We sell network switches and want our own plug-in SFP+ optical transceiver for 10 Gb/s links of up to 10 km.
Technicians will fit and replace it in running switches, so it must work in the cages already installed.

1. Link: 10.3 Gb/s each way at 1310 nm over 10 km of single-mode fibre.
2. Fibre side: two LC ports, 4.69 mm square and 6.25 mm apart, with the optical plane 10.0 mm behind the plug's catch. Each ferrule presses with about 5 N.
3. Host side, to SFF-8432 and SFF-8071: body 13.55 x 8.55 mm, 47.5 mm from cage stop to rear. The cage is 14.0 x 8.95 mm inside. The card edge is 9.2 x 1.0 mm, its lower face 2.25 ±0.1 mm above the module's underside. The socket needs an opening below, from 37.1 mm back and at least 11.9 mm wide.
4. The cage's spring tab has a triangular hole for a post 2.6 mm wide, with its front face 2.45 to 2.65 mm behind the stop and its crest 0.40 to 0.75 mm high. Latched, the module holds 90 N. Released, nothing stands below the underside there.
5. Insertion takes at most 18 N and withdrawal 12.5 N, by hand and without tools. It must not release while a fibre is plugged in.
6. Ports sit 14.25 mm apart. When stowed, the part ahead of the cage stands at most 2.3 mm above and 1.9 mm below the body.
7. The case makes electrical contact with the cage mouth on all four sides.
8. Supply 3.3 V ±5%, at most 1 W. Case 0 to 70 °C, with no air passing through.
9. Mass at most 25 g.
10. The optics arrive clean. As shipped, the module is at most 70 mm long. An identity label of at least 20 x 8 mm survives repeated insertion.
11. 300,000 a year. Case, latch and shielding together cost at most US$2.00, without optics and electronics.
12. The maker produces small metal connector hardware. Its tools may have one side action each, and assembly is by hand at benches.

# The design

**What the cage and the hand ask for**

Sizes are in millimetres; x runs rearward from the cage stop and z up from the underside. Four loads matter:

- 90 N on the latch post, pushing it rearward
- 12.5 N on whatever the hand pulls
- 2 × 5 N from the ferrules, pushing the optics rearward
- the host socket, pushing the card forward during insertion

The socket already needs an opening in the underside. I therefore make the body a trough open below, and fit the internal parts from that side.

**Width at the nose**

The two bays, with draft, take 6.25 + 4.89 = 11.14 at the mouth. The 14.25 port pitch leaves 1.55 each side for a wall, a handle arm and clearance. I use a 0.58 wall, 0.05 of clearance and 0.8 wire. The handle is then 14.0 wide, with 0.25 between neighbours.

**Options weighed**

| Choice | Alternative | Why it loses |
|---|---|---|
| Zinc die-cast body | Machined aluminium | Machining bays, seats and pockets 300,000 times doesn't suit a US$2.00 set |
| | Cast aluminium | It commonly needs walls near 1 mm; the nose has 0.58 |
| Rocking latch lever | Post on a 0.2 sheet spring arm | 90 N × 0.35 offset on a 2.6 wide strip: 31.5 / 0.0173 = 1,800 MPa |
| | Fixed post, slide that wedges the tab away | The release force then depends on each host's tab |
| Separate contact collar, 0.08 thick | Fingers cut from the 0.2 cover | Stiffness goes with thickness cubed: (0.2/0.08)³ = 16 times the force |
| Staked cover | Screwed cover | Heads must sink inside the fixed section, and each screw takes bench time |

A solid zinc block of the caged size would weigh 13.55 × 8.55 × 47.5 mm³ × 6.7 g/cm³ = 37 g. The trough brings the whole module to about 20 g.

**Holding 90 N and still letting go**

A wire bail lies over the ports. Its grip must swing forward through the space of an LC plug, so a connected fibre blocks it.

The bail's axle has a crank of 0.9 throw, which runs in the fork of a lever pivoted at x -0.8. Over 90° the crank drops 0.9 × (cos 15° + sin 15°) = 1.10. This turns the lever 13.3° and draws the post 0.28 inside the underside.

The post's front face is undercut 15°. At half its height the pull passes 0.09 from the pivot, on the side that keeps the post out. The undercut also pushes the lever outward with 90 × tan 15° = 24 N. A foot, curved about the pivot, bears on a step in the cover and keeps the trunnions in their open slots through the whole swing.

Each 1.1 trunnion carries up to 45 N, or 47 MPa in shear. If the load spreads evenly along the seat, bending is 45 × 0.80 / 0.131 = 275 MPa. That is close to the yield of ZA-8, which falls toward 70 °C, so thicker trunnions have to be worked out and this joint needs a pull test, warm as well.

The cover's tongue presses on the lever's heel and returns the post, which saves a separate spring. Two pips on the nose hold the bail shut; each arm must spring 0.15 to pass.

**Contact round the cage mouth**

The collar has 22 fingers: eight on top, five on each side and two near each lower edge. The side rows stand 14.3 across, so a 14.0 cage presses each side in by 0.15. I estimate 1.4 N per finger. The body is relieved by 0.3 beneath side and lower fingers, so their knees have room when a cable is pulled sideways.

**Optics, card and heat**

Each optic's barrel enters the back wall of its bay, and its flange stops at x 6.5. A retainer stands behind both flanges and passes the ferrule force through one screw to the body. It stops 0.1 short of its saddle, so the screw presses on the flanges.

The card's shoulders, at x 20.5, come to bear on body stops after about 0.08 of play; these take the socket's push. One screw draws the card up to its ledges. The retainer's tail supports the front edge against the thermal pad.

One pad joins the driver chip, not yet in the model, to a pedestal and another joins the laser can to the roof. Each 0.75 pad fills a 0.6 gap, a squeeze of 20%. From there the heat leaves through the casting and cage.

**Pieces and how they are made**

| Piece | Material | Process | What it asks of the shape |
|---|---|---|---|
| Body | Zinc, nickel plated | Hot-chamber die casting, one slide; two holes drilled and tapped | Parting on the port axes; draft 1 to 1.5°, socket opening 0.7°, bays 0.5° |
| Cover | 304 stainless, spring temper, 0.2 | Progressive die, restrike for the label field | One thickness, reliefs beside tabs |
| Collar | 301 spring stainless, 0.08 | Progressive die | Corner radius 0.35 |
| Bail | 304 spring wire, 0.8 | CNC wire bending | One bend radius, open ends |
| Bail sleeve | Blue TPU | Cut from tube | One section |
| Lever | Zinc ZA-8, nickel plated | Die casting | Pulled along the trunnions |
| Retainer | Zinc, nickel plated | Die casting | Drafted from its foot |
| Circuit board | FR4, four layers | Etched, routed, bevelled | Ledges and screw head kept clear |
| Thermal pads | Filled silicone | Die-cut | Even thickness |
| Label | Polyester | Die-cut | Round corners |
| Dust plug | EPDM | Injection moulding | Two bores on one slide |

At this volume, dies pay for themselves on every metal part except the bail, which needs only a bending program.

**Bought parts**

The transmitter has a 1310 nm DFB laser, isolator and monitor diode; the receiver has a PIN diode and amplifier. Both come with insulated receptacles, which keep circuit ground apart from the case, and with flex tails. The two screws are ISO 4762 M1.6 × 4.

**Order at the bench**

1. Solder the optics' flex tails to the board.
2. Stick both pads into the body.
3. Lower board and optics in, tilted 3°, and slide them forward until the barrels enter.
4. Fit the retainer and drive both screws with thread lock.
5. Spring the collar on.
6. Join the bail's ends in its sleeve and lay it in its slots, then hook the lever on the crank.
7. Press the cover home and stake its six clips. This also closes the bail's slots and holds the lever.
8. Test, label and fit the dust plug.

**Check against the brief**

| Need | Verdict |
|---|---|
| 1. 10 Gb/s over 10 km | To be tested once the circuit is designed; the model has a bare board |
| 2. LC ports | Nominal sizes met: 4.69 square at the bays' inner ends, which draft widens to 4.89 at the mouth. Each barrel has about 0.05 radial play in its seat, so the spacing is to be measured after clamping. The optical plane lies 10.0 behind the catch. The clamp's hold against 2 × 5 N is to be tested |
| 3. Section, length, opening | Section and length met: 13.55 × 8.55, 47.5 long. Opening not met: from 37.1 and 12.05 wide at the underside, but from 37.18 and just 11.9 wide at z 6.0. It must grow forward and sideways, and the cover's rear tab, which also ends at 37.1, must move forward with it, by enough for both parts' spread; the dished roof above is narrower |
| 3. Card height | Nominally met: 2.25 with a 1.0 board, 9.2 wide. The top face is the seat, so a ±0.1 laminate would use the whole tolerance; order it closer, and hold the body's ledges to what is left |
| 4. Post | Not met over the castings' spread. At nominal sizes the crest is 0.60 and the face lies at 2.48 to 2.62, centred between its limits, so the pivot's 0.025 play carries it no further than 2.46 and 2.64; with its root at 2.60, the undercut edge could reach 2.44, just outside. The undercut's 0.13 and the play's 0.05 leave 0.02 of the 0.20 allowed, too little for two castings. The undercut must therefore shrink before release, and its root move forward by half as much to keep the face centred, with the castings' spread held to what is left. This costs hold: below about 13° the pull at half the post's height turns it inward, so the angle has to be worked out against what the crank can carry, and the pull test must follow it. The shortest crank leaves an estimated 0.41, a thin margin over 0.40, so the bail's crank must be held closer |
| 4. Hold 90 N | To be tested, for trunnion bending, the cover's step, and a cage tab that bears near the post's lip, where the pull turns the post inward against the crank |
| 4. Clear when released | Not met with all play taken up. At 90° the post is 0.28 inside, or about 0.13 with all play taken up. A straight pull settles the bail at 78°, where it is 0.13 inside and play could leave it about 0.02 proud. Before release the crank needs more throw and the fork must rise with it, to be worked out against the lever's room in the nose, where its back meets the body at 14°, and the tongue's stress, then tested. The model doesn't yet have these changes or the smaller undercut: its undercut, crank and fork are still the ones described here |
| 5. 18 N in, 12.5 N out | To be tested; 22 × 1.4 N × 0.3 friction = 9 N, before the cage tab and the socket's contacts |
| 5. No tools, fibre blocks release | Met: a plug that fills its port stops the grip at about 27°, with the post still 0.43 out |
| 6. Room ahead of the cage | Met: 14.0 wide at 14.25 pitch, 2.05 above (limit 2.3), 1.8 below (limit 1.9) |
| 7. Contact on four sides | Met with the module centred: the rows stand 14.3 × 9.2 in a 14.0 × 8.95 cage. A hard pull can shift it 0.22 sideways or 0.20 up or down, further than the fingers are pressed in, and lift the far row off; taller arches have to be worked out against the withdrawal force. It can also leave the fingers a small set; contact afterwards is to be tested |
| 8. Supply, 1 W, 0 to 70 °C | To be tested |
| 9. Mass 25 g | Met, about 20 g |
| 10. Clean optics, 70 long | Met: barrels capped, 62.6 long. In use the housing is unsealed; the optics' own cans protect the chips |
| 10. Label | Size met, 22.7 × 9.5; it lies 0.02 below the cover's face. Wear is to be tested |
| 11. US$2.00 | Not costed; prices for the parts and their bench time are needed before release |
| 12. One side action per tool | Met by the castings and the dust plug. Cover and collar have corners bent past square on both sides; whether their dies can do this with one cam each is to be checked with the toolmaker |

design.py (build123d, millimetres) builds the pieces and their assembly, and ends with product, the parts list, where each made piece names the folder of its shop programs. Its other words: bodies: what moves as one, the first standing still; joins: how the copies of a body hold; joints: a tree, each at 0 in the pose drawn; after: joints that move first; holds_by: the pair that keeps a setting, or hand, or load; loose: taken away before the rest moves; flexible: thin and springy; stops: copies that meet at the end of a range; loops: pins that close a linkage; order: each copy with the way it comes from, and how far; show: about six seconds of the product at work; stands: false if it is held, hung or bolted down; mounted: what a wall, door or bench holds; set: formed after fitting; along: threaded on before the wire is fixed; bends: pressed aside as the other moves; part_of: the larger machine; in_place: wound, tied or threaded where it sits; yearly: how many are made in a year; spec: the ratings, loads, sizes and flows of such a product; turn: leaves its place by turning; tools: tool points with their payload; tolerances: datums, sizes and fits that matter, by piece.

FILE: design.py
"""10G LR SFP+ optical transceiver with a wire bail and a rocker latch.

Module frame: x runs rearward from the cage stop, z up from the underside, +y is the transmit side.
"""
from math import cos, dist, radians, sin, tan

from build123d import *


# Module outline, SFF-8432
WIDTH, HEIGHT, LENGTH = 13.55, 8.55, 47.5
OPENING_X, OPENING_W, OPENING_MIN, OPENING_R = 37.1, 12.05, 11.9, 0.45
POST_X, POST_TIP, POST_W = 2.617, 4.65, 2.6  # the undercut face is centred between 2.45 and 2.65
POST_H, POST_LIP = 0.6, 0.5  # at its crest and at its catching edge, within 0.65 +0.1/-0.25
NOSE_W = 13.9
NOSE_BELOW = 1.8  # within 1.4 +/- 0.5

# Duplex LC receptacle, IEC 61754-20
PORT, PORT_PITCH, FERRULE_D = 4.69, 6.25, 1.25
PORT_Y = (PORT_PITCH / 2, -PORT_PITCH / 2)
AXIS_Z = 4.8  # optical axes, and the parting of the body's die
CATCH_X, CATCH_L, EAR_W, KEY_W = -5.2, 2.4, 4.5, 2.6
EAR_TOP, KEY_TOP = AXIS_Z + 3.05, AXIS_Z + 4.4
OPTICAL_X, BAY_END = CATCH_X + 10.0, CATCH_X + 9.0

# Cover
SHEET = 0.2  # thickness and inside bend radius
COVER_X, COVER_END, CHEEK_X, CHEEK_END = 3.15, 36.3, -4.15, -0.45
COVER_SIDE, CHEEK_TOP = 8.2, 7.2
WALL_PRESET = 1.5  # sides and cheeks are bent so much past square, and press on the body along their seams
NECK_W, STEP_W, STEP_Z = 6.2, 8.1, -0.6
PLATE_X, PLATE_W, PLATE_R = -6.6, 11.0, 0.9
KEEPER_X, KEEPER_END, KEEPER_GAP = -5.15, -4.45, 0.025  # tabs that shut the slots of the bail
TONGUE_ROOT, TONGUE_W = -4.3, 2.2
TONGUE_ANGLE, TONGUE_PRESET = 25, 2.5  # the latch's leaf spring: as it sits, and how much further it is bent
SLIT_X, SLIT_END, SLIT_W = -4.65, -0.65, 0.45
TONGUE_L = SLIT_END - TONGUE_ROOT  # lanced, so the bend draws its tip 0.3 back from the window's end
TAB_W, RELIEF_X, RELIEF_W, JOGGLE_X, JOGGLE_END = 8.4, 35.5, 0.5, 35.85, 36.25
POST_HOLE = [(2.8, 1.42), (4.85, 0.25), (4.85, -0.25), (2.8, -1.42)]
POST_HOLE_Z = -0.4
FIELD_X, FIELD_L, FIELD_W, FIELD_R, FIELD_DEPTH = 20.6, 25.1, 11.3, 0.8, 0.12
LABEL_L, LABEL_W, LABEL_R, LABEL_T = 22.7, 9.5, 0.5, 0.1
CLIP_W, CLIP_L, CLIP_ANGLE, CLIP_SLIT = 1.6, 1.8, 10, 0.3  # lanced clips that catch 0.31 deep
CLIPS = [(-2.3, NOSE_W / 2), (14.8, WIDTH / 2), (29.5, WIDTH / 2)]
CLIP_PLAY, NOSE_CLIP_PLAY = 0.25, 0.15  # at a groove's mouth; the nose's clips hold the cover's step against the lever's foot

# Body
DRAFT, CORE_DRAFT, BAY_DRAFT = 1.0, 1.5, 0.5
FRONT_X, FRONT_R, SHOULDER_X = -7.85, 0.6, -4.3
FRONT_W = 12.3
CHIN_X, CHIN_W = -6.95, 11.3
BRIDGE_X, BRIDGE_END = -6.1, -4.35
NOSE_TOP, REBATE_Z, BRIDGE_FOOT = 9.95, 8.65, 1.4
SEAT_END, TAIL_X, TAIL_R, LEAD_IN = 8.0, 36.6, 0.3, 0.4
ROOM_X, ROOM_END, ROOM_W, ROOF_Z = 9.35, 36.45, 11.7, 7.8
DISH_X, DISH_END, DISH_W, LIP_X = 37.6, 44.65, 10.95, 46.6
LIP_Z, DISH_Z = 5.4, 6.0  # the rear shoulder stands 2.0 +/- 0.25 over the board (SFF-8432)
SKIRT_X, SKIRT_END, SKIRT_R = 43.0, 45.5, 1.0  # where the side walls slope into the shoulder
POCKET_X, POCKET_END, POCKET_W, POCKET_Z = -6.3, -2.9, 7.0, 1.75  # room for crank and lever
RIB_Y, RIB_L = 5.25, 1.0
BOSS_D, GROOVE_DEPTH = 3.2, 0.35  # the board's boss, and the grooves of the cover's clips
PIP_X, PIP_Y, PIP_R = -7.3, 5.95, 0.4

# EMI collar: arched fingers whose tips slide on a ledge of the body; a cage presses each in by 0.15, with 1.4 N
FOIL, FOIL_R = 0.08, 0.35
BAND_X, BAND_END, BAND_TIP, SEAT_TOP = 5.4, 7.95, 3.2, 8.45
BAND_PRESET = 2  # the corners are bent so much past square, and the band hugs its seat
FINGER_W, FINGER_PITCH, FINGER_Y, FINGER_SPAN = 0.95, 1.4, 4.8, 14.3
TOP_FINGERS, SIDE_FINGERS, LOWER_FINGERS = 8, 5, 2
FINGER_KNEE, FINGER_CROWN, FINGER_TIP, FINGER_RISE, FINGER_R = 3.0, 1.05, 0.1, 0.78, 1.8
LEDGE_END, LEDGE_H = 0.6, 0.2
FINGER_ROOM = 0.3  # the body is relieved beneath side and lower fingers, whose knees stay free when they are pressed flush
FINGER_PATH = [(BAND_X, 0), (FINGER_KNEE, 0), (FINGER_CROWN, FINGER_RISE), (FINGER_TIP, LEDGE_H)]
TOP_PATH = [(BAND_X, 0), (BAND_X - 0.3, 0), (FINGER_CROWN, 0.35), (FINGER_TIP, 0)]
BAND_Y, BAND_Z, BAND_TOP = WIDTH / 2 - SHEET - FOIL / 2, SHEET + FOIL / 2, SEAT_TOP + FOIL / 2
BAND_PATH = [(-BAND_TIP, BAND_Z), (-BAND_Y, BAND_Z), (-BAND_Y, BAND_TOP), (BAND_Y, BAND_TOP), (BAND_Y, BAND_Z), (BAND_TIP, BAND_Z)]

# Bail. Shut, its crank stands near dead centre and holds the post out; the shortest crank of a lot leaves it 0.41 high
WIRE_D, WIRE_R = 0.8, 0.9
BAIL_X, BAIL_REACH = -4.6, 2.2
BAIL_W = 13.2
BAIL_Z, BAIL_H, BUTT_GAP, BAIL_SWING = -0.3, 10.2, 0.8, 90
CRANK_THROW, CRANK_LEAD, CRANK_W, CRANK_SPAN = 0.9, 15, 3.4, 6.0
CRANK_X, CRANK_Z = BAIL_X - CRANK_THROW * sin(radians(CRANK_LEAD)), BAIL_Z + CRANK_THROW * cos(radians(CRANK_LEAD))
SLEEVE_D, SLEEVE_BORE, SLEEVE_L = 1.4, 0.7, 9.0

# Latch lever. The tongue (6.5 N/mm, since the nose plate gives with it) presses on its heel with 1 N, seats its trunnions and springs
# the post out. The crank turns it through 13.3 degrees: the post is then 0.28 inside the underside, and the tongue at 1.9 N and 490 MPa
PIVOT_X, PIVOT_Z, TRUNNION_D, TRUNNION_SPAN = -0.8, 0.55, 1.1, 5.6
LEVER_SWING = 14
LEVER_FACE, CROWN_END, LAND_X, LAND_W, RAMP_X = 0.1, 1.2, 1.7, 2.1, 2.9
POST_HOOK = 15  # the undercut aims the cage's pull at the pivot
FORK_X, FORK_END, FORK_SLOT, JAW, JAW_TAPER = -5.9, -4.1, 0.86, 0.6, 0.1
HEEL_AT, HEEL_R = 3.55, 0.3  # where the heel lies along the tongue
FOOT_L = 0.6  # the foot is curved about the pivot, so the cover's step keeps the trunnions in their slots all through the swing
FOOT_R = dist((PIVOT_X, PIVOT_Z), (-SHEET, POST_HOLE_Z)) - KEEPER_GAP
PLAY = 0.05

# Card edge, SFF-8071
BOARD_Z, BOARD_T, CARD_W, CARD_END, CARD_BEVEL = 2.25, 1.0, 9.2, 44.4, 0.3
BOARD_TOP = BOARD_Z + BOARD_T
BOARD_X, NOTCH_X, WAIST_X, BOARD_FRONT_W, BOARD_W = 15.0, 20.5, 31.0, 10.2, 11.4
SCREW_X, SCREW_D, SCREW_L, SCREW_HOLE = 35.0, 1.6, 4.0, 1.8
TAP_DEPTH, TAP_DRILL, DRILL_DEPTH = 3.55, 1.25, 4.1
DRIVER_X, DRIVER_H, ROUTER_R = 23.5, 0.9, 0.5

# Optics, retainer and thermal pads
BARREL_D, BARREL_L, FLANGE_D, FLANGE_FLATS, CAN_D = 2.9, 4.0, 4.0, 3.0, 4.8
FLANGE_X, GROOVE_X, GROOVE_END, CAN_X = 6.5, 7.1, 8.3, 9.7
TOSA_END, ROSA_END = 13.1, 12.3
RETAINER_Z, RETAINER_END, RETAINER_W, REST_W, REST_L = 0.5, 11.2, 10.0, 6.0, 0.6
CLAMP_X, CLAMP_Z, SADDLE_Z, CLAMP_GAP, COUNTERBORE = 8.0, 2.25, 3.45, 0.1, 3.3
FLEX_W, FLEX_T, FLEX_R, FLEX_H, FLEX_DROP, FLEX_END = 3.4, 0.12, 0.8, 3.55, 14.95, 17.0
PAD, PAD_T, PAD_R, PAD_SQUEEZE = 4.0, 0.75, 0.5, 0.15
PEDESTAL_Z = BOARD_TOP + DRIVER_H + PAD_T - PAD_SQUEEZE

# Dust plug, measured forward from the body's front face
PLUG_FLANGE, PLUG_NECK, PLUG_L = 1.0, 2.0, 7.2
PLUG_FLANGE_W, PLUG_NECK_W, GRIP_W = 12.0, 10.7, 13.6
SCOOP_X, SCOOP_R = -0.15, 4.65
PLUG_FLANGE_H, GRIP_T, SCOOP_DEPTH = 7.0, 3.6, 0.8
PRONG, PRONG_L, CAP_D, CAP_L, CAP_BORE = 4.7, 4.0, 4.5, 10.5, 5.0
BEAD_SPAN, BEAD_R = 5.15, 0.5  # over the two beads by which a prong grips its bay

# Centre lines of the cover's bent strips
MID, PLATE_Z = SHEET / 2, SHEET / 2 - NOSE_BELOW
SIDE_PATH = [(0, MID), (WIDTH / 2 - MID, MID), (WIDTH / 2 - MID, COVER_SIDE)]
CHEEK_PATH = [(0, PLATE_Z), (NOSE_W / 2 - MID, PLATE_Z), (NOSE_W / 2 - MID, CHEEK_TOP)]
KEEPER_Y = PLATE_W / 2 + SHEET + MID + PLAY
KEEPER_PATH = [(0, PLATE_Z), (KEEPER_Y, PLATE_Z), (KEEPER_Y, BAIL_Z - WIRE_D / 2 - KEEPER_GAP)]
FLANGES = [(SIDE_PATH, COVER_X, COVER_END), (CHEEK_PATH, CHEEK_X, CHEEK_END), (KEEPER_PATH, KEEPER_X, KEEPER_END)]
STEP_PATH = [(COVER_X, MID), (-MID, MID), (-MID, PLATE_Z), (CHEEK_END, PLATE_Z)]
TONGUE_TIP = TONGUE_ROOT + TONGUE_L * cos(radians(TONGUE_ANGLE))
TONGUE_PATH = [(SLIT_X, PLATE_Z), (TONGUE_ROOT, PLATE_Z), (TONGUE_TIP, PLATE_Z + TONGUE_L * sin(radians(TONGUE_ANGLE)))]
HEEL = (Location((TONGUE_ROOT, PLATE_Z), TONGUE_ANGLE) * Pos(HEEL_AT, MID + HEEL_R)).position
CLIP_ROOT = AXIS_Z + CLIP_L / cos(radians(CLIP_ANGLE)) - MID * tan(radians(CLIP_ANGLE))  # its end lies on the groove's floor
TAB_PATH = [(RELIEF_X, MID), (JOGGLE_X, MID), (JOGGLE_END, MID + SHEET),
            (OPENING_X - MID, MID + SHEET), (OPENING_X - MID, BOARD_Z - 0.2)]

# Centre line of the bail's wire, about its axle
HALF_BAIL = [(-BAIL_REACH, BUTT_GAP / 2, BAIL_H), (-BAIL_REACH, BAIL_W / 2, BAIL_H), (-BAIL_REACH, BAIL_W / 2, 0),
             (0, BAIL_W / 2, 0), (0, CRANK_SPAN / 2, 0), (CRANK_X - BAIL_X, CRANK_W / 2, CRANK_Z - BAIL_Z)]
BAIL_PATH = HALF_BAIL + [(x, -y, z) for x, y, z in reversed(HALF_BAIL)]

STANDING = (Align.CENTER, Align.CENTER, Align.MIN)


def drafted(sketch, amount, angle, floor=0.0):
    """An extrusion whose walls lean in from its sketch; floor rounds its far edges."""
    plane = Plane(sketch.faces()[0])
    with BuildPart() as prism:
        extrude(sketch, amount=amount)
        draft(prism.faces().filter_by(plane, reverse=True), plane, angle)
        if floor:
            fillet(prism.faces().sort_by(plane.location.z_axis)[-1].edges(), floor)
    return prism.part


def tapered(x0, x1, width, z0, z1, radius=0.0, y=0.0, angle=CORE_DRAFT, floor=0.0):
    """A pocket or rib that has its full size at z0 and narrows toward z1."""
    with BuildSketch(Plane(((x0 + x1) / 2, y, z0), x_dir=(1, 0, 0), z_dir=(0, 0, z1 - z0))) as base:
        if radius:
            RectangleRounded(x1 - x0, width, radius)
        else:
            Rectangle(x1 - x0, width)
    return drafted(base.sketch, abs(z1 - z0), angle, floor)


def cast_block(x0, x1, width, z0, z1, edge=0.0):
    """A length of the body, drafted both ways from the parting, with its long edges rounded."""
    with BuildPart() as block:
        add([tapered(x0, x1, width, AXIS_Z, z, angle=DRAFT) for z in (z0, z1)])
        if edge:
            levels = block.edges().filter_by(Axis.X).group_by(Axis.Z)
            fillet(levels[0] + levels[-1], edge)
    return block.part


def journal_slot(x, z, diameter, span):
    """A round-bottomed seat across the nose, open to the underside."""
    with BuildPart() as slot:
        with BuildSketch(Plane.XZ):
            r, flare = diameter / 2 + KEEPER_GAP, (z + NOSE_BELOW) * tan(radians(CORE_DRAFT))
            Polygon((x - r, z), (x - r - flare, -NOSE_BELOW), (x + r + flare, -NOSE_BELOW), (x + r, z), align=None)
            with Locations((x, z)):
                Circle(r)
        extrude(amount=span / 2, both=True)
    return slot.part


def strip(path, thickness=SHEET, radius=SHEET):
    """The section of a strip that is bent along a centre line."""
    with BuildLine() as centre:
        FilletPolyline(*path, radius=radius + thickness / 2)
    skins = [centre.wire().offset_2d(thickness / 2, side=side, closed=False) for side in (Side.LEFT, Side.RIGHT)]
    ends = [centre.wire().perpendicular_line(thickness, u) for u in (0, 1)]
    face = Face(Wire([*skins[0].edges(), *skins[1].edges(), *ends]))
    return face if face.normal_at().Z > 0 else -face


def lc_bays():
    """The room for two LC plugs: latch keyways, frames, ear channels and the seats of the barrels."""
    mouth = Plane((FRONT_X, 0, AXIS_Z), x_dir=(0, 1, 0), z_dir=(1, 0, 0))
    depth = BAY_END - FRONT_X
    flare = depth * tan(radians(BAY_DRAFT))  # of each wall: the standard's sizes hold at the inner end
    with BuildSketch(mouth) as keyway:
        Rectangle(KEY_W, KEY_TOP - AXIS_Z, align=(Align.CENTER, Align.MIN))
    with BuildSketch(mouth) as frame:
        RectangleRounded(PORT + 2 * flare, PORT + 2 * flare, 0.15)
    with BuildSketch(mouth) as ears:
        Rectangle(EAR_W + flare, EAR_TOP - AXIS_Z, align=(Align.CENTER, Align.MIN))
    with BuildSketch(mouth.offset(depth)) as seat:
        Circle(BARREL_D / 2 + 1.5 * PLAY)
    with BuildPart() as bay:
        add(drafted(keyway.sketch, depth, BAY_DRAFT))
        with BuildSketch(Plane.XZ):  # the keyway's roof follows the plug's latch
            Polygon((CATCH_X + CATCH_L, KEY_TOP), (-0.3, EAR_TOP), (BAY_END, EAR_TOP - flare), (BAY_END, KEY_TOP), align=None)
        extrude(amount=KEY_W, both=True, mode=Mode.SUBTRACT)
        add(drafted(frame.sketch, depth, BAY_DRAFT))
        add(drafted(ears.sketch, CATCH_X + CATCH_L - FRONT_X, BAY_DRAFT))
        add(drafted(seat.sketch, FLANGE_X - BAY_END, BAY_DRAFT))
    return [Pos(0, y) * bay.part for y in PORT_Y]


def flange_seats():
    """Two cradles, open to the underside, whose front walls stop the optics' flanges."""
    x0 = FLANGE_X - (AXIS_Z + FLANGE_D / 2 - SHEET) * tan(radians(CORE_DRAFT))
    with BuildPart() as seats:
        add([tapered(x0, CAN_X + 1, FLANGE_FLATS + 0.35, SHEET, ROOF_Z, y=y) for y in PORT_Y])
        with BuildSketch(Plane.YZ), Locations([(y, 0) for y in PORT_Y]):
            SlotCenterToCenter(2 * AXIS_Z, FLANGE_D, rotation=90)
        extrude(amount=CAN_X, mode=Mode.INTERSECT)
        add(tapered(x0, CAN_X + 1, RETAINER_W + 0.3, SHEET, SADDLE_Z, 0.3))
    return seats.part


def nose_casting():
    """The body as far as the end of the collar's seat, with the seats of bail and lever."""
    chin_z, seat, nose_w = SHEET - NOSE_BELOW, SHEET + FOIL, NOSE_W - 2 * SHEET
    ledge, waist = seat - LEDGE_H, seat + FINGER_ROOM
    with BuildPart() as nose:
        add(cast_block(FRONT_X, SHOULDER_X + 1, FRONT_W, SHEET, NOSE_TOP))
        fillet(nose.edges().group_by(Axis.Z)[0].sort_by(Axis.X)[0], FRONT_R)
        with BuildSketch(Plane.XZ):  # rebate for the bail's grip
            Polygon((FRONT_X, REBATE_Z - 0.2), (BRIDGE_X, REBATE_Z), (BRIDGE_X, NOSE_TOP), (FRONT_X, NOSE_TOP), align=None)
        extrude(amount=FRONT_W, both=True, mode=Mode.SUBTRACT)
        add([tapered(CHIN_X, SHOULDER_X + 2, CHIN_W, SHEET, chin_z, PLATE_R + 0.1),
             cast_block(BRIDGE_X, BRIDGE_END, NOSE_W, BRIDGE_FOOT, NOSE_TOP, 0.3),
             cast_block(BRIDGE_END - 1, SHOULDER_X + 1, nose_w, BRIDGE_FOOT, NOSE_TOP, 0.3),
             cast_block(SHOULDER_X, 0, nose_w, chin_z, NOSE_TOP, 0.3)])

        # Ledge, waist and seat of the collar, and the land under the cover's neck
        add([cast_block(-1, LEDGE_END, WIDTH - 2 * ledge, ledge, SEAT_TOP, FOIL_R),
             cast_block(-1, BAND_X + 1, WIDTH - 2 * waist, waist, SEAT_TOP, FOIL_R),
             cast_block(BAND_X, SEAT_END + 1, WIDTH - 2 * seat, seat, SEAT_TOP, FOIL_R),
             tapered(-1, SEAT_END + 1, NECK_W, 1, SHEET)])

        # Seats of crank, lever and the cover's step
        add([tapered(POCKET_X, POCKET_END, POCKET_W, chin_z, POCKET_Z, 0.4),
             tapered(POCKET_END - 1, POST_TIP + 0.3, POST_W + 0.3, chin_z, POCKET_Z, 0.4),
             tapered(-SHEET - 2 * PLAY, 0, STEP_W + 0.3, chin_z, SHEET),
             tapered(-SHEET, 1, NECK_W + 0.3, chin_z, SHEET),
             journal_slot(BAIL_X, BAIL_Z, WIRE_D, FRONT_W),
             journal_slot(PIVOT_X, PIVOT_Z, TRUNNION_D, TRUNNION_SPAN + 0.3)], mode=Mode.SUBTRACT)
        with Locations((PIP_X, PIP_Y, AXIS_Z), (PIP_X, -PIP_Y, AXIS_Z)):  # detents for the bail's arms
            Sphere(PIP_R)
    return nose.part


def under_shoulder(reach):
    """The room behind the sloping ends of the side walls, up to the rear shoulder."""
    with BuildPart() as room:
        with BuildSketch(Plane.XZ) as side:
            Polygon((DISH_X, -1), (LENGTH + reach, -1), (LENGTH + reach, LIP_Z), (SKIRT_END, LIP_Z), (SKIRT_X, 0), (DISH_X, 0), align=None)
            fillet(side.vertices().filter_by_position(Axis.X, SKIRT_X, SKIRT_END), SKIRT_R)
        extrude(amount=reach, both=True)
    return room.part

def tail_casting():
    """One frame round the opening for the host's socket (SFF-8432), with a dished roof."""
    lean = (OPENING_W - OPENING_MIN) / 2
    with BuildPart() as tail:
        with BuildSketch():
            RectangleRounded(2 * (LENGTH + PLAY), WIDTH + 2 * PLAY, 2 * TAIL_R)
        extrude(amount=HEIGHT + 1, both=True)
        add(cast_block(TAIL_X, LENGTH, WIDTH, 0, HEIGHT, TAIL_R), mode=Mode.INTERSECT)
        split(bisect_by=Plane((LENGTH - LEAD_IN, 0, HEIGHT), z_dir=(-1, 0, -1)))
        add(under_shoulder(WIDTH), mode=Mode.SUBTRACT)
        for x0, x1, width, z in ((OPENING_X, LIP_X + lean, OPENING_W, 0), (OPENING_X + lean, LIP_X, OPENING_MIN, DISH_Z),
                                 (DISH_X, DISH_END, DISH_W, ROOF_Z)):
            with BuildSketch(Plane.XY.offset(z)), Locations(((x0 + x1) / 2, 0)):
                RectangleRounded(x1 - x0, width, OPENING_R)
        loft(ruled=True, mode=Mode.SUBTRACT)
    return tail.part

def trough_room():
    """The room for optics and board, less the ribs, pedestal and boss that stand in it."""
    rib_w = ROOM_W / 2 + 0.3 - RIB_Y
    ribs = [tapered(DRIVER_X - PAD / 2 - 0.3, DRIVER_X + PAD / 2 + 0.3, PAD + 0.6, ROOF_Z, PEDESTAL_Z, PAD_R)]
    for s in (1, -1):
        y = s * (RIB_Y + rib_w / 2)
        ribs += [tapered(NOTCH_X - RIB_L, NOTCH_X, rib_w, ROOF_Z, BOARD_Z, y=y, angle=DRAFT),  # stops the board
                 tapered(NOTCH_X - RIB_L, WAIST_X, rib_w, ROOF_Z, BOARD_TOP, y=y, angle=DRAFT),  # board ledge
                 tapered(CLIPS[1][0] - CLIP_W, CLIPS[1][0] + CLIP_W, 0.6, ROOF_Z, BOARD_TOP + 0.5, y=s * ROOM_W / 2, angle=DRAFT)]  # backs a groove
    with BuildPart() as room:
        add(tapered(ROOM_X, ROOM_END, ROOM_W, SHEET, ROOF_Z, 0.6, floor=0.3))
        add([flange_seats(),
             tapered(BAND_END, ROOM_X + 1, ROOM_W, SHEET, SHEET + FIELD_DEPTH + PLAY),  # clears the cover's label field
             tapered(ROOM_END - 0.3, DISH_X, CARD_W + 0.35, 0, BOARD_TOP + 0.2)])  # the card's slot in the bulkhead
        add(ribs, mode=Mode.SUBTRACT)
        with Locations((SCREW_X, 0, BOARD_TOP)):
            Cone(BOSS_D / 2, BOSS_D / 2 + 0.12, ROOF_Z - BOARD_TOP, align=STANDING, mode=Mode.SUBTRACT)
    return room.part


def clip_grooves():
    """Grooves on whose sloping floors the cover's clips stand."""
    grooves = []
    for x, y in CLIPS:
        half = CLIP_W / 2 + (NOSE_CLIP_PLAY if x < 0 else CLIP_PLAY)
        groove = tapered(x - half, x + half, 2 * GROOVE_DEPTH + 0.18, NOSE_TOP, AXIS_Z, y=y - SHEET, angle=DRAFT)
        groove = groove.split(Plane(Location((x, y - SHEET, AXIS_Z), (-CLIP_ANGLE, 0, 0))))
        grooves += [groove, groove.mirror(Plane.XZ)]
    return grooves


def body_casting():
    """Zinc die casting: LC nose, a trough that is open to the underside, and the tail."""
    windows = [tapered(CATCH_X, CATCH_X + CATCH_L, EAR_W + 3 * PLAY, NOSE_TOP, EAR_TOP - PLAY, y=y, angle=DRAFT)
               for y in PORT_Y]  # their front walls catch the plugs' ears
    with BuildPart() as body:
        add([nose_casting(), cast_block(SEAT_END, TAIL_X + 0.3, WIDTH - 2 * SHEET, SHEET, HEIGHT, 0.25), tail_casting()])
        add([trough_room(), *lc_bays(), *windows, *clip_grooves()], mode=Mode.SUBTRACT)
    return body.part


def make_body():
    with BuildPart() as body:
        add(body_casting())
        with Locations((CLAMP_X, 0, SADDLE_Z), (SCREW_X, 0, BOARD_TOP)):  # M1.6
            Cylinder(SCREW_D / 2, TAP_DEPTH, align=STANDING, mode=Mode.SUBTRACT)
            Cylinder(TAP_DRILL / 2, DRILL_DEPTH, align=STANDING, mode=Mode.SUBTRACT)
    return body.part


def label_field(z, grow=0.0):
    """The shape that the embossing punch leaves in a face at z."""
    x0, x1 = FIELD_X - FIELD_L / 2 - grow, FIELD_X + FIELD_L / 2 + grow
    return tapered(x0, x1, FIELD_W + 2 * grow, z, z + FIELD_DEPTH, FIELD_R + grow, angle=50)


def make_cover(clip_angle=CLIP_ANGLE):
    """Stainless channel with a stepped nose plate, a tongue that springs the lever, a label field and a rear tab.

    While a press holds it home on the body, its six clips are staked into their grooves.
    """
    with BuildPart() as cover:
        for path, x0, x1 in FLANGES:
            with BuildSketch(Plane.YZ.offset(x0)):
                add(strip(path))
                mirror(about=Plane.YZ)
            extrude(amount=x1 - x0, dir=(1, 0, 0))
        with BuildSketch(Plane.XY.offset(-NOSE_BELOW)) as plate:
            with Locations((PLATE_X, 0)):
                Rectangle(CHEEK_X - PLATE_X, PLATE_W, align=(Align.MIN, Align.CENTER))
            fillet(plate.vertices().group_by(Axis.X)[0], PLATE_R)
        extrude(amount=SHEET)
        with BuildSketch(Plane.XZ):
            add(strip(STEP_PATH))
        extrude(amount=NECK_W / 2, both=True)
        with BuildSketch(Plane.XZ):
            add(strip(STEP_PATH))
            split(bisect_by=Plane.XZ.offset(-STEP_Z))
        extrude(amount=STEP_W / 2, both=True)

        # Openings for the tongue, the post and the rear tab
        with BuildSketch():
            for x0, x1, width, slit in ((SLIT_X, SLIT_END, TONGUE_W, SLIT_W), (RELIEF_X, OPENING_X, TAB_W, RELIEF_W)):
                with Locations((x0 + slit / 2, 0)):
                    Rectangle(x1 - x0 - slit / 2, width + 2 * slit, align=(Align.MIN, Align.CENTER))
                    with GridLocations(0, width + slit, 1, 2):
                        Circle(slit / 2)
        extrude(amount=NOSE_BELOW, both=True, mode=Mode.SUBTRACT)
        with BuildSketch(Plane.XY.offset(POST_HOLE_Z)):
            Polygon((CHEEK_END, POST_HOLE[0][1]), *POST_HOLE, (CHEEK_END, POST_HOLE[-1][1]), align=None)
        extrude(amount=1, dir=(0, 0, 1), mode=Mode.SUBTRACT)
        for path, width in ((TONGUE_PATH, TONGUE_W), (TAB_PATH, TAB_W)):
            with BuildSketch(Plane.XZ):
                add(strip(path))
            extrude(amount=width / 2, both=True)
        add(label_field(SHEET, grow=0.07))
        add(label_field(0), mode=Mode.SUBTRACT)

        # Clips
        with BuildSketch(Plane.XZ):
            with Locations([(x, CLIP_ROOT + CLIP_SLIT) for x, _ in CLIPS]):
                RectangleRounded(CLIP_W + 2 * CLIP_SLIT, CLIP_L + 2 * CLIP_SLIT, MID, align=(Align.CENTER, Align.MAX))
        extrude(amount=NOSE_W, both=True, mode=Mode.SUBTRACT)
        clip = (strip([(0, CLIP_SLIT), (0, 0), Vector(0, -CLIP_L).rotate(Axis.Z, -clip_angle)]) if clip_angle
                else Pos(0, (CLIP_SLIT - CLIP_L) / 2) * Face.make_rect(SHEET, CLIP_SLIT + CLIP_L))
        for x, y in CLIPS:
            with BuildSketch(Plane.YZ.offset(x)):
                add(Pos(y - MID, CLIP_ROOT) * clip)
                mirror(about=Plane.YZ)
            extrude(amount=CLIP_W / 2, both=True)
    return cover.part


def finger(path):
    with BuildPart() as leaf:
        with BuildSketch(Plane.XZ):
            add(strip(path, FOIL, FINGER_R))
        extrude(amount=FINGER_W / 2, both=True)
    return leaf.part


def make_collar():
    """Spring band with fingers that ground the module in the cage's mouth (SFF-8432); the cover shuts it into its seat."""
    arch = finger(FINGER_PATH)
    rows = [(0, BAND_TOP, 0, TOP_FINGERS, finger(TOP_PATH))]
    for s in (1, -1):
        rows += [(s * BAND_Y, (BAND_Z + BAND_TOP) / 2, -s * 90, SIDE_FINGERS, arch), (s * FINGER_Y, BAND_Z, 180, LOWER_FINGERS, arch)]
    with BuildPart() as collar:
        with BuildSketch(Plane.YZ.offset(BAND_X)):
            add(strip(BAND_PATH, FOIL, FOIL_R))
        extrude(amount=BAND_END - BAND_X)
        for y, z, turn, count, leaf in rows:
            with Locations(Location((0, y, z), (turn, 0, 0))), GridLocations(0, FINGER_PITCH, 1, count):
                add(leaf)
    return collar.part


def make_bail():
    """Wire loop whose axle is cranked in the middle; its ends meet in the sleeve."""
    with BuildPart() as bail:
        with BuildLine() as path:
            FilletPolyline(*BAIL_PATH, radius=WIRE_R)
        with BuildSketch(Plane(BAIL_PATH[0], z_dir=(0, 1, 0))):
            Circle(WIRE_D / 2)
        sweep(path=path.wire())
    return bail.part


def make_sleeve():
    """Plastic tube, blue for single-mode fibre: pushed tight onto one end of the wire and drawn back over the other."""
    with BuildPart() as sleeve:
        with BuildSketch(Plane.XZ):
            Circle(SLEEVE_D / 2)
            Circle(SLEEVE_BORE / 2, mode=Mode.SUBTRACT)
        extrude(amount=SLEEVE_L / 2, both=True)
    return sleeve.part


def make_lever():
    """Rocker with cast trunnions: a fork round the crank at one end, the latch post (SFF-8432) at the other."""
    top, bottom = CRANK_Z + FORK_SLOT / 2 + JAW, CRANK_Z - FORK_SLOT / 2 - JAW
    swung = Pos(PIVOT_X, PIVOT_Z) * Rot(0, 0, -LEVER_SWING) * Pos(-PIVOT_X, -PIVOT_Z)  # from the end of its swing back to rest
    back = [(swung * Pos(POST_TIP, POCKET_Z)).position, (swung * Pos(PIVOT_X, POCKET_Z - PLAY)).position]
    with BuildPart() as lever:
        with BuildSketch(Plane.XZ):
            with Locations((PIVOT_X, PIVOT_Z)):  # foot
                Circle(FOOT_R)
            with Locations((0, PIVOT_Z)):
                Rectangle(FOOT_L, FOOT_R, align=Align.MAX, mode=Mode.INTERSECT)
            Polygon((FORK_X, bottom + JAW_TAPER), (FORK_X + JAW, bottom), (FORK_END, bottom),
                    (HEEL.X, HEEL.Y - HEEL_R), (HEEL.X, LEVER_FACE),
                    (POST_X, LEVER_FACE), (POST_X, 0), (POST_X - POST_LIP * tan(radians(POST_HOOK)), -POST_LIP), (RAMP_X, -POST_H),
                    (POST_TIP, -0.15), *back, (FORK_END, top), (FORK_X + JAW, top), (FORK_X, top - JAW_TAPER), align=None)
            with Locations(HEEL):
                Circle(HEEL_R)
            with Locations((FORK_X, CRANK_Z)):
                SlotOverall(2 * (FORK_END - FORK_X), FORK_SLOT, mode=Mode.SUBTRACT)
        extrude(amount=POST_W / 2, both=True)
        with BuildSketch():
            half = [(FORK_X, POST_W / 2), (POST_X, POST_W / 2), (POST_TIP, 0.15)]
            Polygon(*[(x, -y) for x, y in half], *reversed(half), align=None)
        extrude(amount=2, both=True, mode=Mode.INTERSECT)
        with BuildSketch(Plane.XZ), Locations((PIVOT_X, PIVOT_Z)):
            Circle(TRUNNION_D / 2)
        extrude(amount=TRUNNION_SPAN / 2, both=True)
        with BuildSketch(), Locations((LAND_X, 0)):  # land ahead of the post
            RectangleRounded(RAMP_X - LAND_X, LAND_W, 0.15, align=(Align.MIN, Align.CENTER))
        extrude(amount=LEVER_FACE)
        with BuildSketch(Plane.YZ):  # crown on the stem
            with BuildLine():
                ThreePointArc((-LAND_W / 2, LEVER_FACE), (0, 0), (LAND_W / 2, LEVER_FACE))
                Line((LAND_W / 2, LEVER_FACE), (-LAND_W / 2, LEVER_FACE))
            make_face()
        extrude(amount=CROWN_END, dir=(1, 0, 0))
    return lever.part


def make_retainer():
    """Cap that one screw draws against the flanges of both optics, CLAMP_GAP short of the body.

    Its ribs stand in the optics' grooves, and its tail carries the board's front edge against the thermal pad.
    """
    seats = [(FLANGE_X, GROOVE_X, FLANGE_D), (GROOVE_X, GROOVE_END, BARREL_D + 0.2),
             (GROOVE_END - PLAY, CAN_X, FLANGE_D), (CAN_X - 0.2, TOSA_END + 0.4, CAN_D + 0.2)]
    with BuildPart() as retainer:
        add(tapered(FLANGE_X, RETAINER_END, RETAINER_W, RETAINER_Z, SADDLE_Z - CLAMP_GAP, 0.3, angle=DRAFT))
        add(tapered(CAN_X, BOARD_X + REST_L, REST_W, RETAINER_Z, BOARD_Z, 0.3, angle=DRAFT))
        for x0, x1, diameter in seats:
            with BuildSketch(Plane.YZ.offset(x0)), Locations([(y, AXIS_Z) for y in PORT_Y]):
                Circle(diameter / 2)
            extrude(amount=x1 - x0, mode=Mode.SUBTRACT)
        with BuildSketch(Plane.XY.offset(RETAINER_Z)):
            SlotCenterPoint((FLANGE_X, 0), (CLAMP_X, 0), COUNTERBORE)
        extrude(amount=CLAMP_Z - RETAINER_Z, taper=CORE_DRAFT, mode=Mode.SUBTRACT)
        with Locations((CLAMP_X, 0, SADDLE_Z)):
            Hole(SCREW_HOLE / 2)
    return retainer.part


def board_outline():
    """Card edge to SFF-8071. Its shoulders bear on the body's stops when the card is plugged in."""
    half = [(BOARD_X, BOARD_FRONT_W / 2), (NOTCH_X, BOARD_FRONT_W / 2), (NOTCH_X, BOARD_W / 2),
            (WAIST_X - 1, BOARD_W / 2), (WAIST_X, CARD_W / 2), (CARD_END, CARD_W / 2)]
    with BuildSketch() as outline:
        Polygon(*[(x, -y) for x, y in half], *reversed(half), align=None)
        fillet(outline.vertices().group_by(Axis.X)[-2], ROUTER_R)
        chamfer(outline.vertices().group_by(Axis.X)[-1], CARD_BEVEL)
        with Locations((NOTCH_X - ROUTER_R, 0)), GridLocations(0, BOARD_FRONT_W, 1, 2):
            Circle(ROUTER_R, mode=Mode.SUBTRACT)
        with Locations((SCREW_X, 0)):
            Circle(SCREW_HOLE / 2, mode=Mode.SUBTRACT)
    return outline.sketch


def make_board():
    """The card's end is bevelled on both faces, to lift the socket's contacts."""
    with BuildPart() as board:
        extrude(board_outline(), amount=BOARD_T)
        with BuildSketch(Plane.XZ) as side:
            Rectangle(CARD_END, BOARD_T, align=Align.MIN)
            chamfer(side.vertices().group_by(Axis.X)[-1], CARD_BEVEL)
        extrude(amount=BOARD_W, both=True, mode=Mode.INTERSECT)
    return board.part


def optic(end):
    """An optical subassembly with an LC barrel (IEC 61754-20) and two flatted flanges; its origin is on the optical plane."""
    steps = [(OPTICAL_X - BARREL_L, BARREL_D), (FLANGE_X, FLANGE_D), (GROOVE_X, BARREL_D),
             (GROOVE_END, FLANGE_D), (CAN_X, CAN_D), (end, 0)]
    with BuildPart() as unit:
        for (x0, diameter), (x1, _) in zip(steps, steps[1:]):
            with BuildSketch(Plane.YZ.offset(x0 - OPTICAL_X)):
                Circle(diameter / 2)
                if diameter == FLANGE_D:
                    Rectangle(FLANGE_FLATS, FLANGE_D, mode=Mode.INTERSECT)
            extrude(amount=x1 - x0)
        with BuildSketch(Plane.YZ):
            Circle(FERRULE_D / 2)
        extrude(amount=-BARREL_L, mode=Mode.SUBTRACT)
        chamfer(unit.faces().sort_by(Axis.X)[0].edges(), 0.3)
    return unit.part


def make_tosa():
    return optic(TOSA_END)


def make_rosa():
    return optic(ROSA_END)


def flex(header_x):
    """Flex tail from an optic's header to the board, in an open loop that takes up their tolerances."""
    mid, reach = FLEX_T / 2, FLEX_DROP - header_x
    with BuildPart() as tail:
        with BuildSketch(Plane.XZ):
            add(strip([(mid, 0), (mid, FLEX_H), (reach, FLEX_H), (reach, mid), (FLEX_END - header_x, mid)], FLEX_T, FLEX_R))
        extrude(amount=FLEX_W / 2, both=True)
    return tail.part


def make_tosa_flex():
    return flex(TOSA_END)


def make_rosa_flex():
    return flex(ROSA_END)


def make_screw():
    """ISO 4762 M1.6 x 4."""
    with BuildPart() as screw:
        Cylinder(1.5, SCREW_D, align=STANDING)
        Cylinder(SCREW_D / 2, SCREW_L, align=(Align.CENTER, Align.CENTER, Align.MAX))
        with BuildSketch(Plane.XY.offset(SCREW_D)):
            RegularPolygon(0.75, 6, major_radius=False)
        extrude(amount=-0.9, mode=Mode.SUBTRACT)
    return screw.part


def make_thermal_pad():
    with BuildPart() as pad:
        with BuildSketch():
            RectangleRounded(PAD, PAD, PAD_R)
        extrude(amount=PAD_T)
    return pad.part


def make_label():
    with BuildPart() as label:
        with BuildSketch():
            RectangleRounded(LABEL_L, LABEL_W, LABEL_R)
        extrude(amount=LABEL_T)
    return label.part

def make_dust_plug():
    """Rubber plug: a dished grip, a flange, and two prongs that grip the bays and cap the barrels."""
    with BuildPart() as plug:
        with BuildSketch():
            with Locations((-PLUG_L, 0)):
                Rectangle(PLUG_L - PLUG_NECK, GRIP_W, align=(Align.MIN, Align.CENTER))
            fillet(vertices(), 0.2)
            Rectangle(PLUG_NECK, PLUG_NECK_W, align=(Align.MAX, Align.CENTER))
        extrude(amount=GRIP_T / 2, both=True)
        with BuildPart(mode=Mode.SUBTRACT) as scoops:
            with Locations((SCOOP_X, 0, GRIP_T / 2), (SCOOP_X, 0, -GRIP_T / 2)):
                Cylinder(SCOOP_R, 2 * SCOOP_DEPTH)
            fillet(scoops.edges().filter_by(GeomType.CIRCLE), 0.5)
        with BuildSketch(Plane.YZ):
            RectangleRounded(PLUG_FLANGE_W, PLUG_FLANGE_H, 0.5)
        extrude(amount=-PLUG_FLANGE)
        with BuildSketch(Plane.YZ), GridLocations(PORT_PITCH, 0, 2, 1):
            RectangleRounded(PRONG, PRONG, 0.8)
        extrude(amount=PRONG_L)
        with Locations(Plane.YZ), GridLocations(PORT_PITCH, 0, 2, 1), GridLocations(BEAD_SPAN - 2 * BEAD_R, 0, 2, 1):
            Cylinder(BEAD_R, PRONG_L - 1, align=STANDING)
            with Locations((0, 0, PRONG_L - 1)):
                Cone(BEAD_R, BEAD_R / 2, 0.8, align=STANDING)
        with BuildSketch(Plane.YZ), GridLocations(PORT_PITCH, 0, 2, 1):
            Circle(CAP_D / 2)
        extrude(amount=CAP_L)
        with BuildSketch(Plane.YZ.offset(CAP_L)), GridLocations(PORT_PITCH, 0, 2, 1):
            Circle(BARREL_D / 2)
        extrude(amount=-CAP_BORE, mode=Mode.SUBTRACT)
    return plug.part


POSE = Location((0, 0, FINGER_SPAN / 2), (-90, 0, 0))
FRONT, REAR, BELOW, ABOVE, ACROSS = [-1, 0, 0], [1, 0, 0], [0, -1, 0], [0, 1, 0], [0, 0, 1]


def at(x, y, z):
    """A point of the module frame in the product's frame."""
    return list((POSE * Pos(x, y, z)).position)

if __name__ == "__main__":
    pad, screw = make_thermal_pad(), make_screw()
    assembly = Compound(children=[
        POSE * make_body(),  # Body-1
        POSE * make_cover(),  # Cover-1
        POSE * make_collar(),  # EMI collar-1
        POSE * Pos(BAIL_X, 0, BAIL_Z) * make_bail(),  # Bail-1
        POSE * Pos(BAIL_X - BAIL_REACH, 0, BAIL_Z + BAIL_H) * make_sleeve(),  # Bail sleeve-1
        POSE * make_lever(),  # Latch lever-1
        POSE * make_retainer(),  # Optic retainer-1
        POSE * Pos(0, 0, BOARD_Z) * make_board(),  # Circuit board-1
        POSE * Pos(OPTICAL_X, PORT_Y[0], AXIS_Z) * make_tosa(),  # TOSA-1
        POSE * Pos(OPTICAL_X, PORT_Y[1], AXIS_Z) * make_rosa(),  # ROSA-1
        POSE * Pos(TOSA_END, PORT_Y[0], BOARD_TOP) * make_tosa_flex(),  # TOSA flex-1
        POSE * Pos(ROSA_END, PORT_Y[1], BOARD_TOP) * make_rosa_flex(),  # ROSA flex-1
        POSE * Location((SCREW_X, 0, BOARD_Z), (180, 0, 0)) * screw,  # Board screw-1
        POSE * Location((CLAMP_X, 0, CLAMP_Z), (180, 0, 0)) * screw,  # Retainer screw-1
        POSE * Pos(DRIVER_X, 0, PEDESTAL_Z - PAD_T) * pad,  # Thermal pad-1
        POSE * Pos(CAN_X + 0.2 + PAD / 2, PORT_Y[0], ROOF_Z - PAD_T) * pad,  # Thermal pad-2
        POSE * Pos(FIELD_X, 0, FIELD_DEPTH - LABEL_T) * make_label(),  # Label-1
        POSE * Pos(FRONT_X, 0, AXIS_Z) * make_dust_plug(),  # Dust plug-1
    ])

product = {
    "name": "10G LR SFP+ optical transceiver",
    "yearly": 300000,
    "part_of": "network switch",
    "stands": False,
    "mounted": ["Body-1"],
    "pieces": {
        "Body": {"folder": "body", "material": "zinc", "finish": "nickel"},
        "Cover": {"folder": "cover", "material": "stainless steel 304", "finish": "stainless steel", "flexible": True, "set": True},  # spring temper
        "EMI collar": {"folder": "emi_collar", "material": "stainless spring steel 301", "finish": "stainless steel", "flexible": True},
        "Bail": {"folder": "bail", "material": "stainless steel 304", "finish": "stainless steel", "flexible": True},  # spring wire
        "Bail sleeve": {"folder": "bail_sleeve", "material": "TPU", "finish": "#1e62c8 plastic"},
        "Latch lever": {"folder": "latch_lever", "material": "zinc", "finish": "nickel"},  # ZA-8
        "Optic retainer": {"folder": "optic_retainer", "material": "zinc", "finish": "nickel"},
        "Circuit board": {"folder": "circuit_board", "material": "FR4", "finish": "green"},
        "Thermal pad": {"folder": "thermal_pad", "material": "silicone", "finish": "grey rubber"},  # ceramic filled
        "Label": {"folder": "label", "material": "PET", "finish": "white plastic"},
        "Dust plug": {"folder": "dust_plug", "material": "rubber EPDM", "finish": "black rubber"},
        "TOSA": {"bought": "LC TOSA, 10 Gb/s 1310 nm DFB laser with isolator and monitor diode, insulated receptacle, 0.1 W",
                 "material": "stainless steel 304", "finish": "stainless steel", "grams": 0.9},
        "ROSA": {"bought": "LC ROSA, 10 Gb/s PIN photodiode with amplifier, insulated receptacle, 3.3 V 0.1 W",
                 "material": "stainless steel 304", "finish": "stainless steel", "grams": 0.7},
        "TOSA flex": {"bought": "5-way polyimide flex tail of the TOSA", "material": "polyimide", "finish": "#c8821e plastic", "grams": 0.01, "flexible": True},
        "ROSA flex": {"bought": "5-way polyimide flex tail of the ROSA", "material": "polyimide", "finish": "#c8821e plastic", "grams": 0.01, "flexible": True},
        "Board screw": {"bought": "ISO4762 M1.6x4"},
        "Retainer screw": {"bought": "ISO4762 M1.6x4"},
    },
    "bodies": {"housing": ["Body-1"], "bail": ["Bail-1", "Bail sleeve-1"], "lever": ["Latch lever-1"], "plug": ["Dust plug-1"]},
    "joins": [
        ["Cover-1", "Body-1", "stake"],
        ["Bail sleeve-1", "Bail-1", "press"],
        ["TOSA flex-1", "TOSA-1", "solder"], ["TOSA flex-1", "Circuit board-1", "solder"],
        ["ROSA flex-1", "ROSA-1", "solder"], ["ROSA flex-1", "Circuit board-1", "solder"],
        ["Thermal pad-1", "Body-1", "glue"], ["Thermal pad-2", "Body-1", "glue"],  # held by their own tack
        ["Label-1", "Cover-1", "glue"],
    ],
    "joints": [
        {"name": "plug", "type": "slide", "on": "housing", "moves": "plug", "at": at(FRONT_X, 0, AXIS_Z), "axis": FRONT,
         "range": [0, 20], "loose": True},
        {"name": "bail", "type": "hinge", "on": "housing", "moves": "bail", "at": at(BAIL_X, 0, BAIL_Z), "axis": ACROSS,
         "range": [0, BAIL_SWING], "after": {"plug": 20}, "holds_by": ["Bail-1", "Body-1"]},
        {"name": "latch", "type": "hinge", "on": "housing", "moves": "lever", "at": at(PIVOT_X, 0, PIVOT_Z), "axis": ACROSS,
         "range": [0, LEVER_SWING]},
    ],
    "loops": [{"between": ["lever", "bail"], "type": "slot", "at": at(CRANK_X, 0, CRANK_Z), "axis": ACROSS, "along": REAR}],
    "bends": [["Cover-1", "Latch lever-1"], ["Bail-1", "Body-1"]],
    "stops": [{"joint": "bail", "at": 0, "between": ["Bail sleeve-1", "Body-1"]},
              {"joint": "bail", "at": BAIL_SWING, "between": ["Bail-1", "Body-1"]},
              {"joint": "latch", "at": LEVER_SWING, "between": ["Latch lever-1", "Body-1"]}],
    "order": [
        {"put": ["Body-1"]},
        {"put": ["Thermal pad-1", "Thermal pad-2"], "from": BELOW, "travel": 12},
        {"group": "engine", "steps": [
            {"put": ["Circuit board-1"]},
            {"put": ["TOSA flex-1", "ROSA flex-1"], "from": ABOVE, "travel": 6},
            {"put": ["TOSA-1", "ROSA-1"], "from": FRONT, "travel": 6}]},
        {"put": ["@engine"], "turn": {"at": at((BAY_END + FLANGE_X) / 2, 0, AXIS_Z), "axis": ACROSS, "angle": -3},
         "path": [[5.7, -0.3, 0], [0, -12, 0]]},
        {"put": ["Optic retainer-1"], "from": BELOW, "travel": 10},
        {"put": ["Retainer screw-1", "Board screw-1"], "from": BELOW, "travel": 10},
        {"put": ["EMI collar-1"], "in_place": "opened"},
        {"group": "handle", "steps": [{"put": ["Bail sleeve-1"]}, {"put": ["Bail-1"], "in_place": "opened"}]},
        {"put": ["@handle"], "turn": {"at": at(BAIL_X, 0, BAIL_Z), "axis": ACROSS, "angle": 90}, "from": BELOW, "travel": 6},
        {"put": ["Latch lever-1"], "turn": {"at": at(CRANK_X, 0, CRANK_Z - WIRE_D / 2), "axis": ACROSS, "angle": -13},
         "path": [[1.6, -0.37, 0], [0, -6, 0]]},
        {"put": ["Cover-1"], "from": BELOW, "travel": 12},
        {"put": ["Label-1"], "from": BELOW, "travel": 4},
        {"put": ["Dust plug-1"], "from": FRONT, "travel": 14},
    ],
    "show": [{"move": {"plug": 20}, "seconds": 1.2}, {"move": {"bail": 90}, "seconds": 1.8},
             {"move": {"bail": 0}, "seconds": 1.8}, {"move": {"plug": 0}, "seconds": 1.2}],
    "tolerances": {
        "Body": {"datums": [[SCREW_X, 1.2, BOARD_TOP], [-0.08, 0, KEY_TOP], [OPTICAL_X, PORT_Y[0], AXIS_Z]],  # board's seat, stop, transmit axis
                 "features": [*[{"at": [OPTICAL_X, y, AXIS_Z], "size": [0, 0.08], "position": 0.11} for y in PORT_Y],
                              *[{"at": [PIVOT_X, y, PIVOT_Z], "position": 0.12} for y in (LAND_W, -LAND_W)],
                              {"at": [DRIVER_X, 0, PEDESTAL_Z], "place": 0.07}]},
        "Latch lever": {"datums": [[POCKET_END, POST_W / 2, PIVOT_Z], [PIVOT_X, LAND_W, PIVOT_Z + TRUNNION_D / 2],
                                   [CRANK_X, 0, CRANK_Z - FORK_SLOT / 2]],  # side, trunnion, lower jaw
                        "features": [{"at": [POST_X - POST_H / 2 * tan(radians(POST_HOOK)), 0, -POST_H / 2], "place": 0.05},
                                     {"at": [CRANK_X, 0, CRANK_Z + FORK_SLOT / 2], "place": 0.05}]},
        "Optic retainer": {"datums": [[BOARD_X + REST_L / 2, 0, BOARD_Z]],  # the board's rest
                           "features": [{"at": [CLAMP_X + 1, y, AXIS_Z - FLANGE_D / 2], "position": 0.12} for y in PORT_Y]},
        "Cover": {"datums": [[GROOVE_X, 0, SHEET], [FIELD_X, WIDTH / 2, AXIS_Z], [0, NECK_W / 2, -1]],  # floor, side, step
                  "features": [{"at": [FIELD_X, -WIDTH / 2, AXIS_Z], "place": 0.1},
                               {"at": [PIVOT_X, STEP_W / 2, SHEET - NOSE_BELOW], "place": 0.1}]},
        "Bail": {"datums": [[0, s * (KEEPER_Y - 1), WIRE_D / 2] for s in (1, -1)],  # both journals
                 "features": [{"at": [CRANK_X - BAIL_X, 0, CRANK_Z - BAIL_Z + WIRE_D / 2], "position": 0.42}]},
    },
    "spec": {
        "size": [62.55, 12.4, FINGER_SPAN], "grams": 20, "volts": 3.3, "watts": 1.0, "celsius": [0, 70],
        "mates": [["Body-1", "SFP module"], ["Body-1", "LC adapter"]],
        "swap": {"pull": FRONT, "grip": "Bail-1", "release": "bail", "tools": False},
        "work": [{"drive": "bail", "by": "finger", "out": "latch", "travel": 13}],
        "loads": [{"on": "Latch lever-1", "newtons": 90, "way": REAR, "at": at(POST_X, 0, -0.15)},
                  {"joint": "bail", "newtons": 12.5}],
    },
}
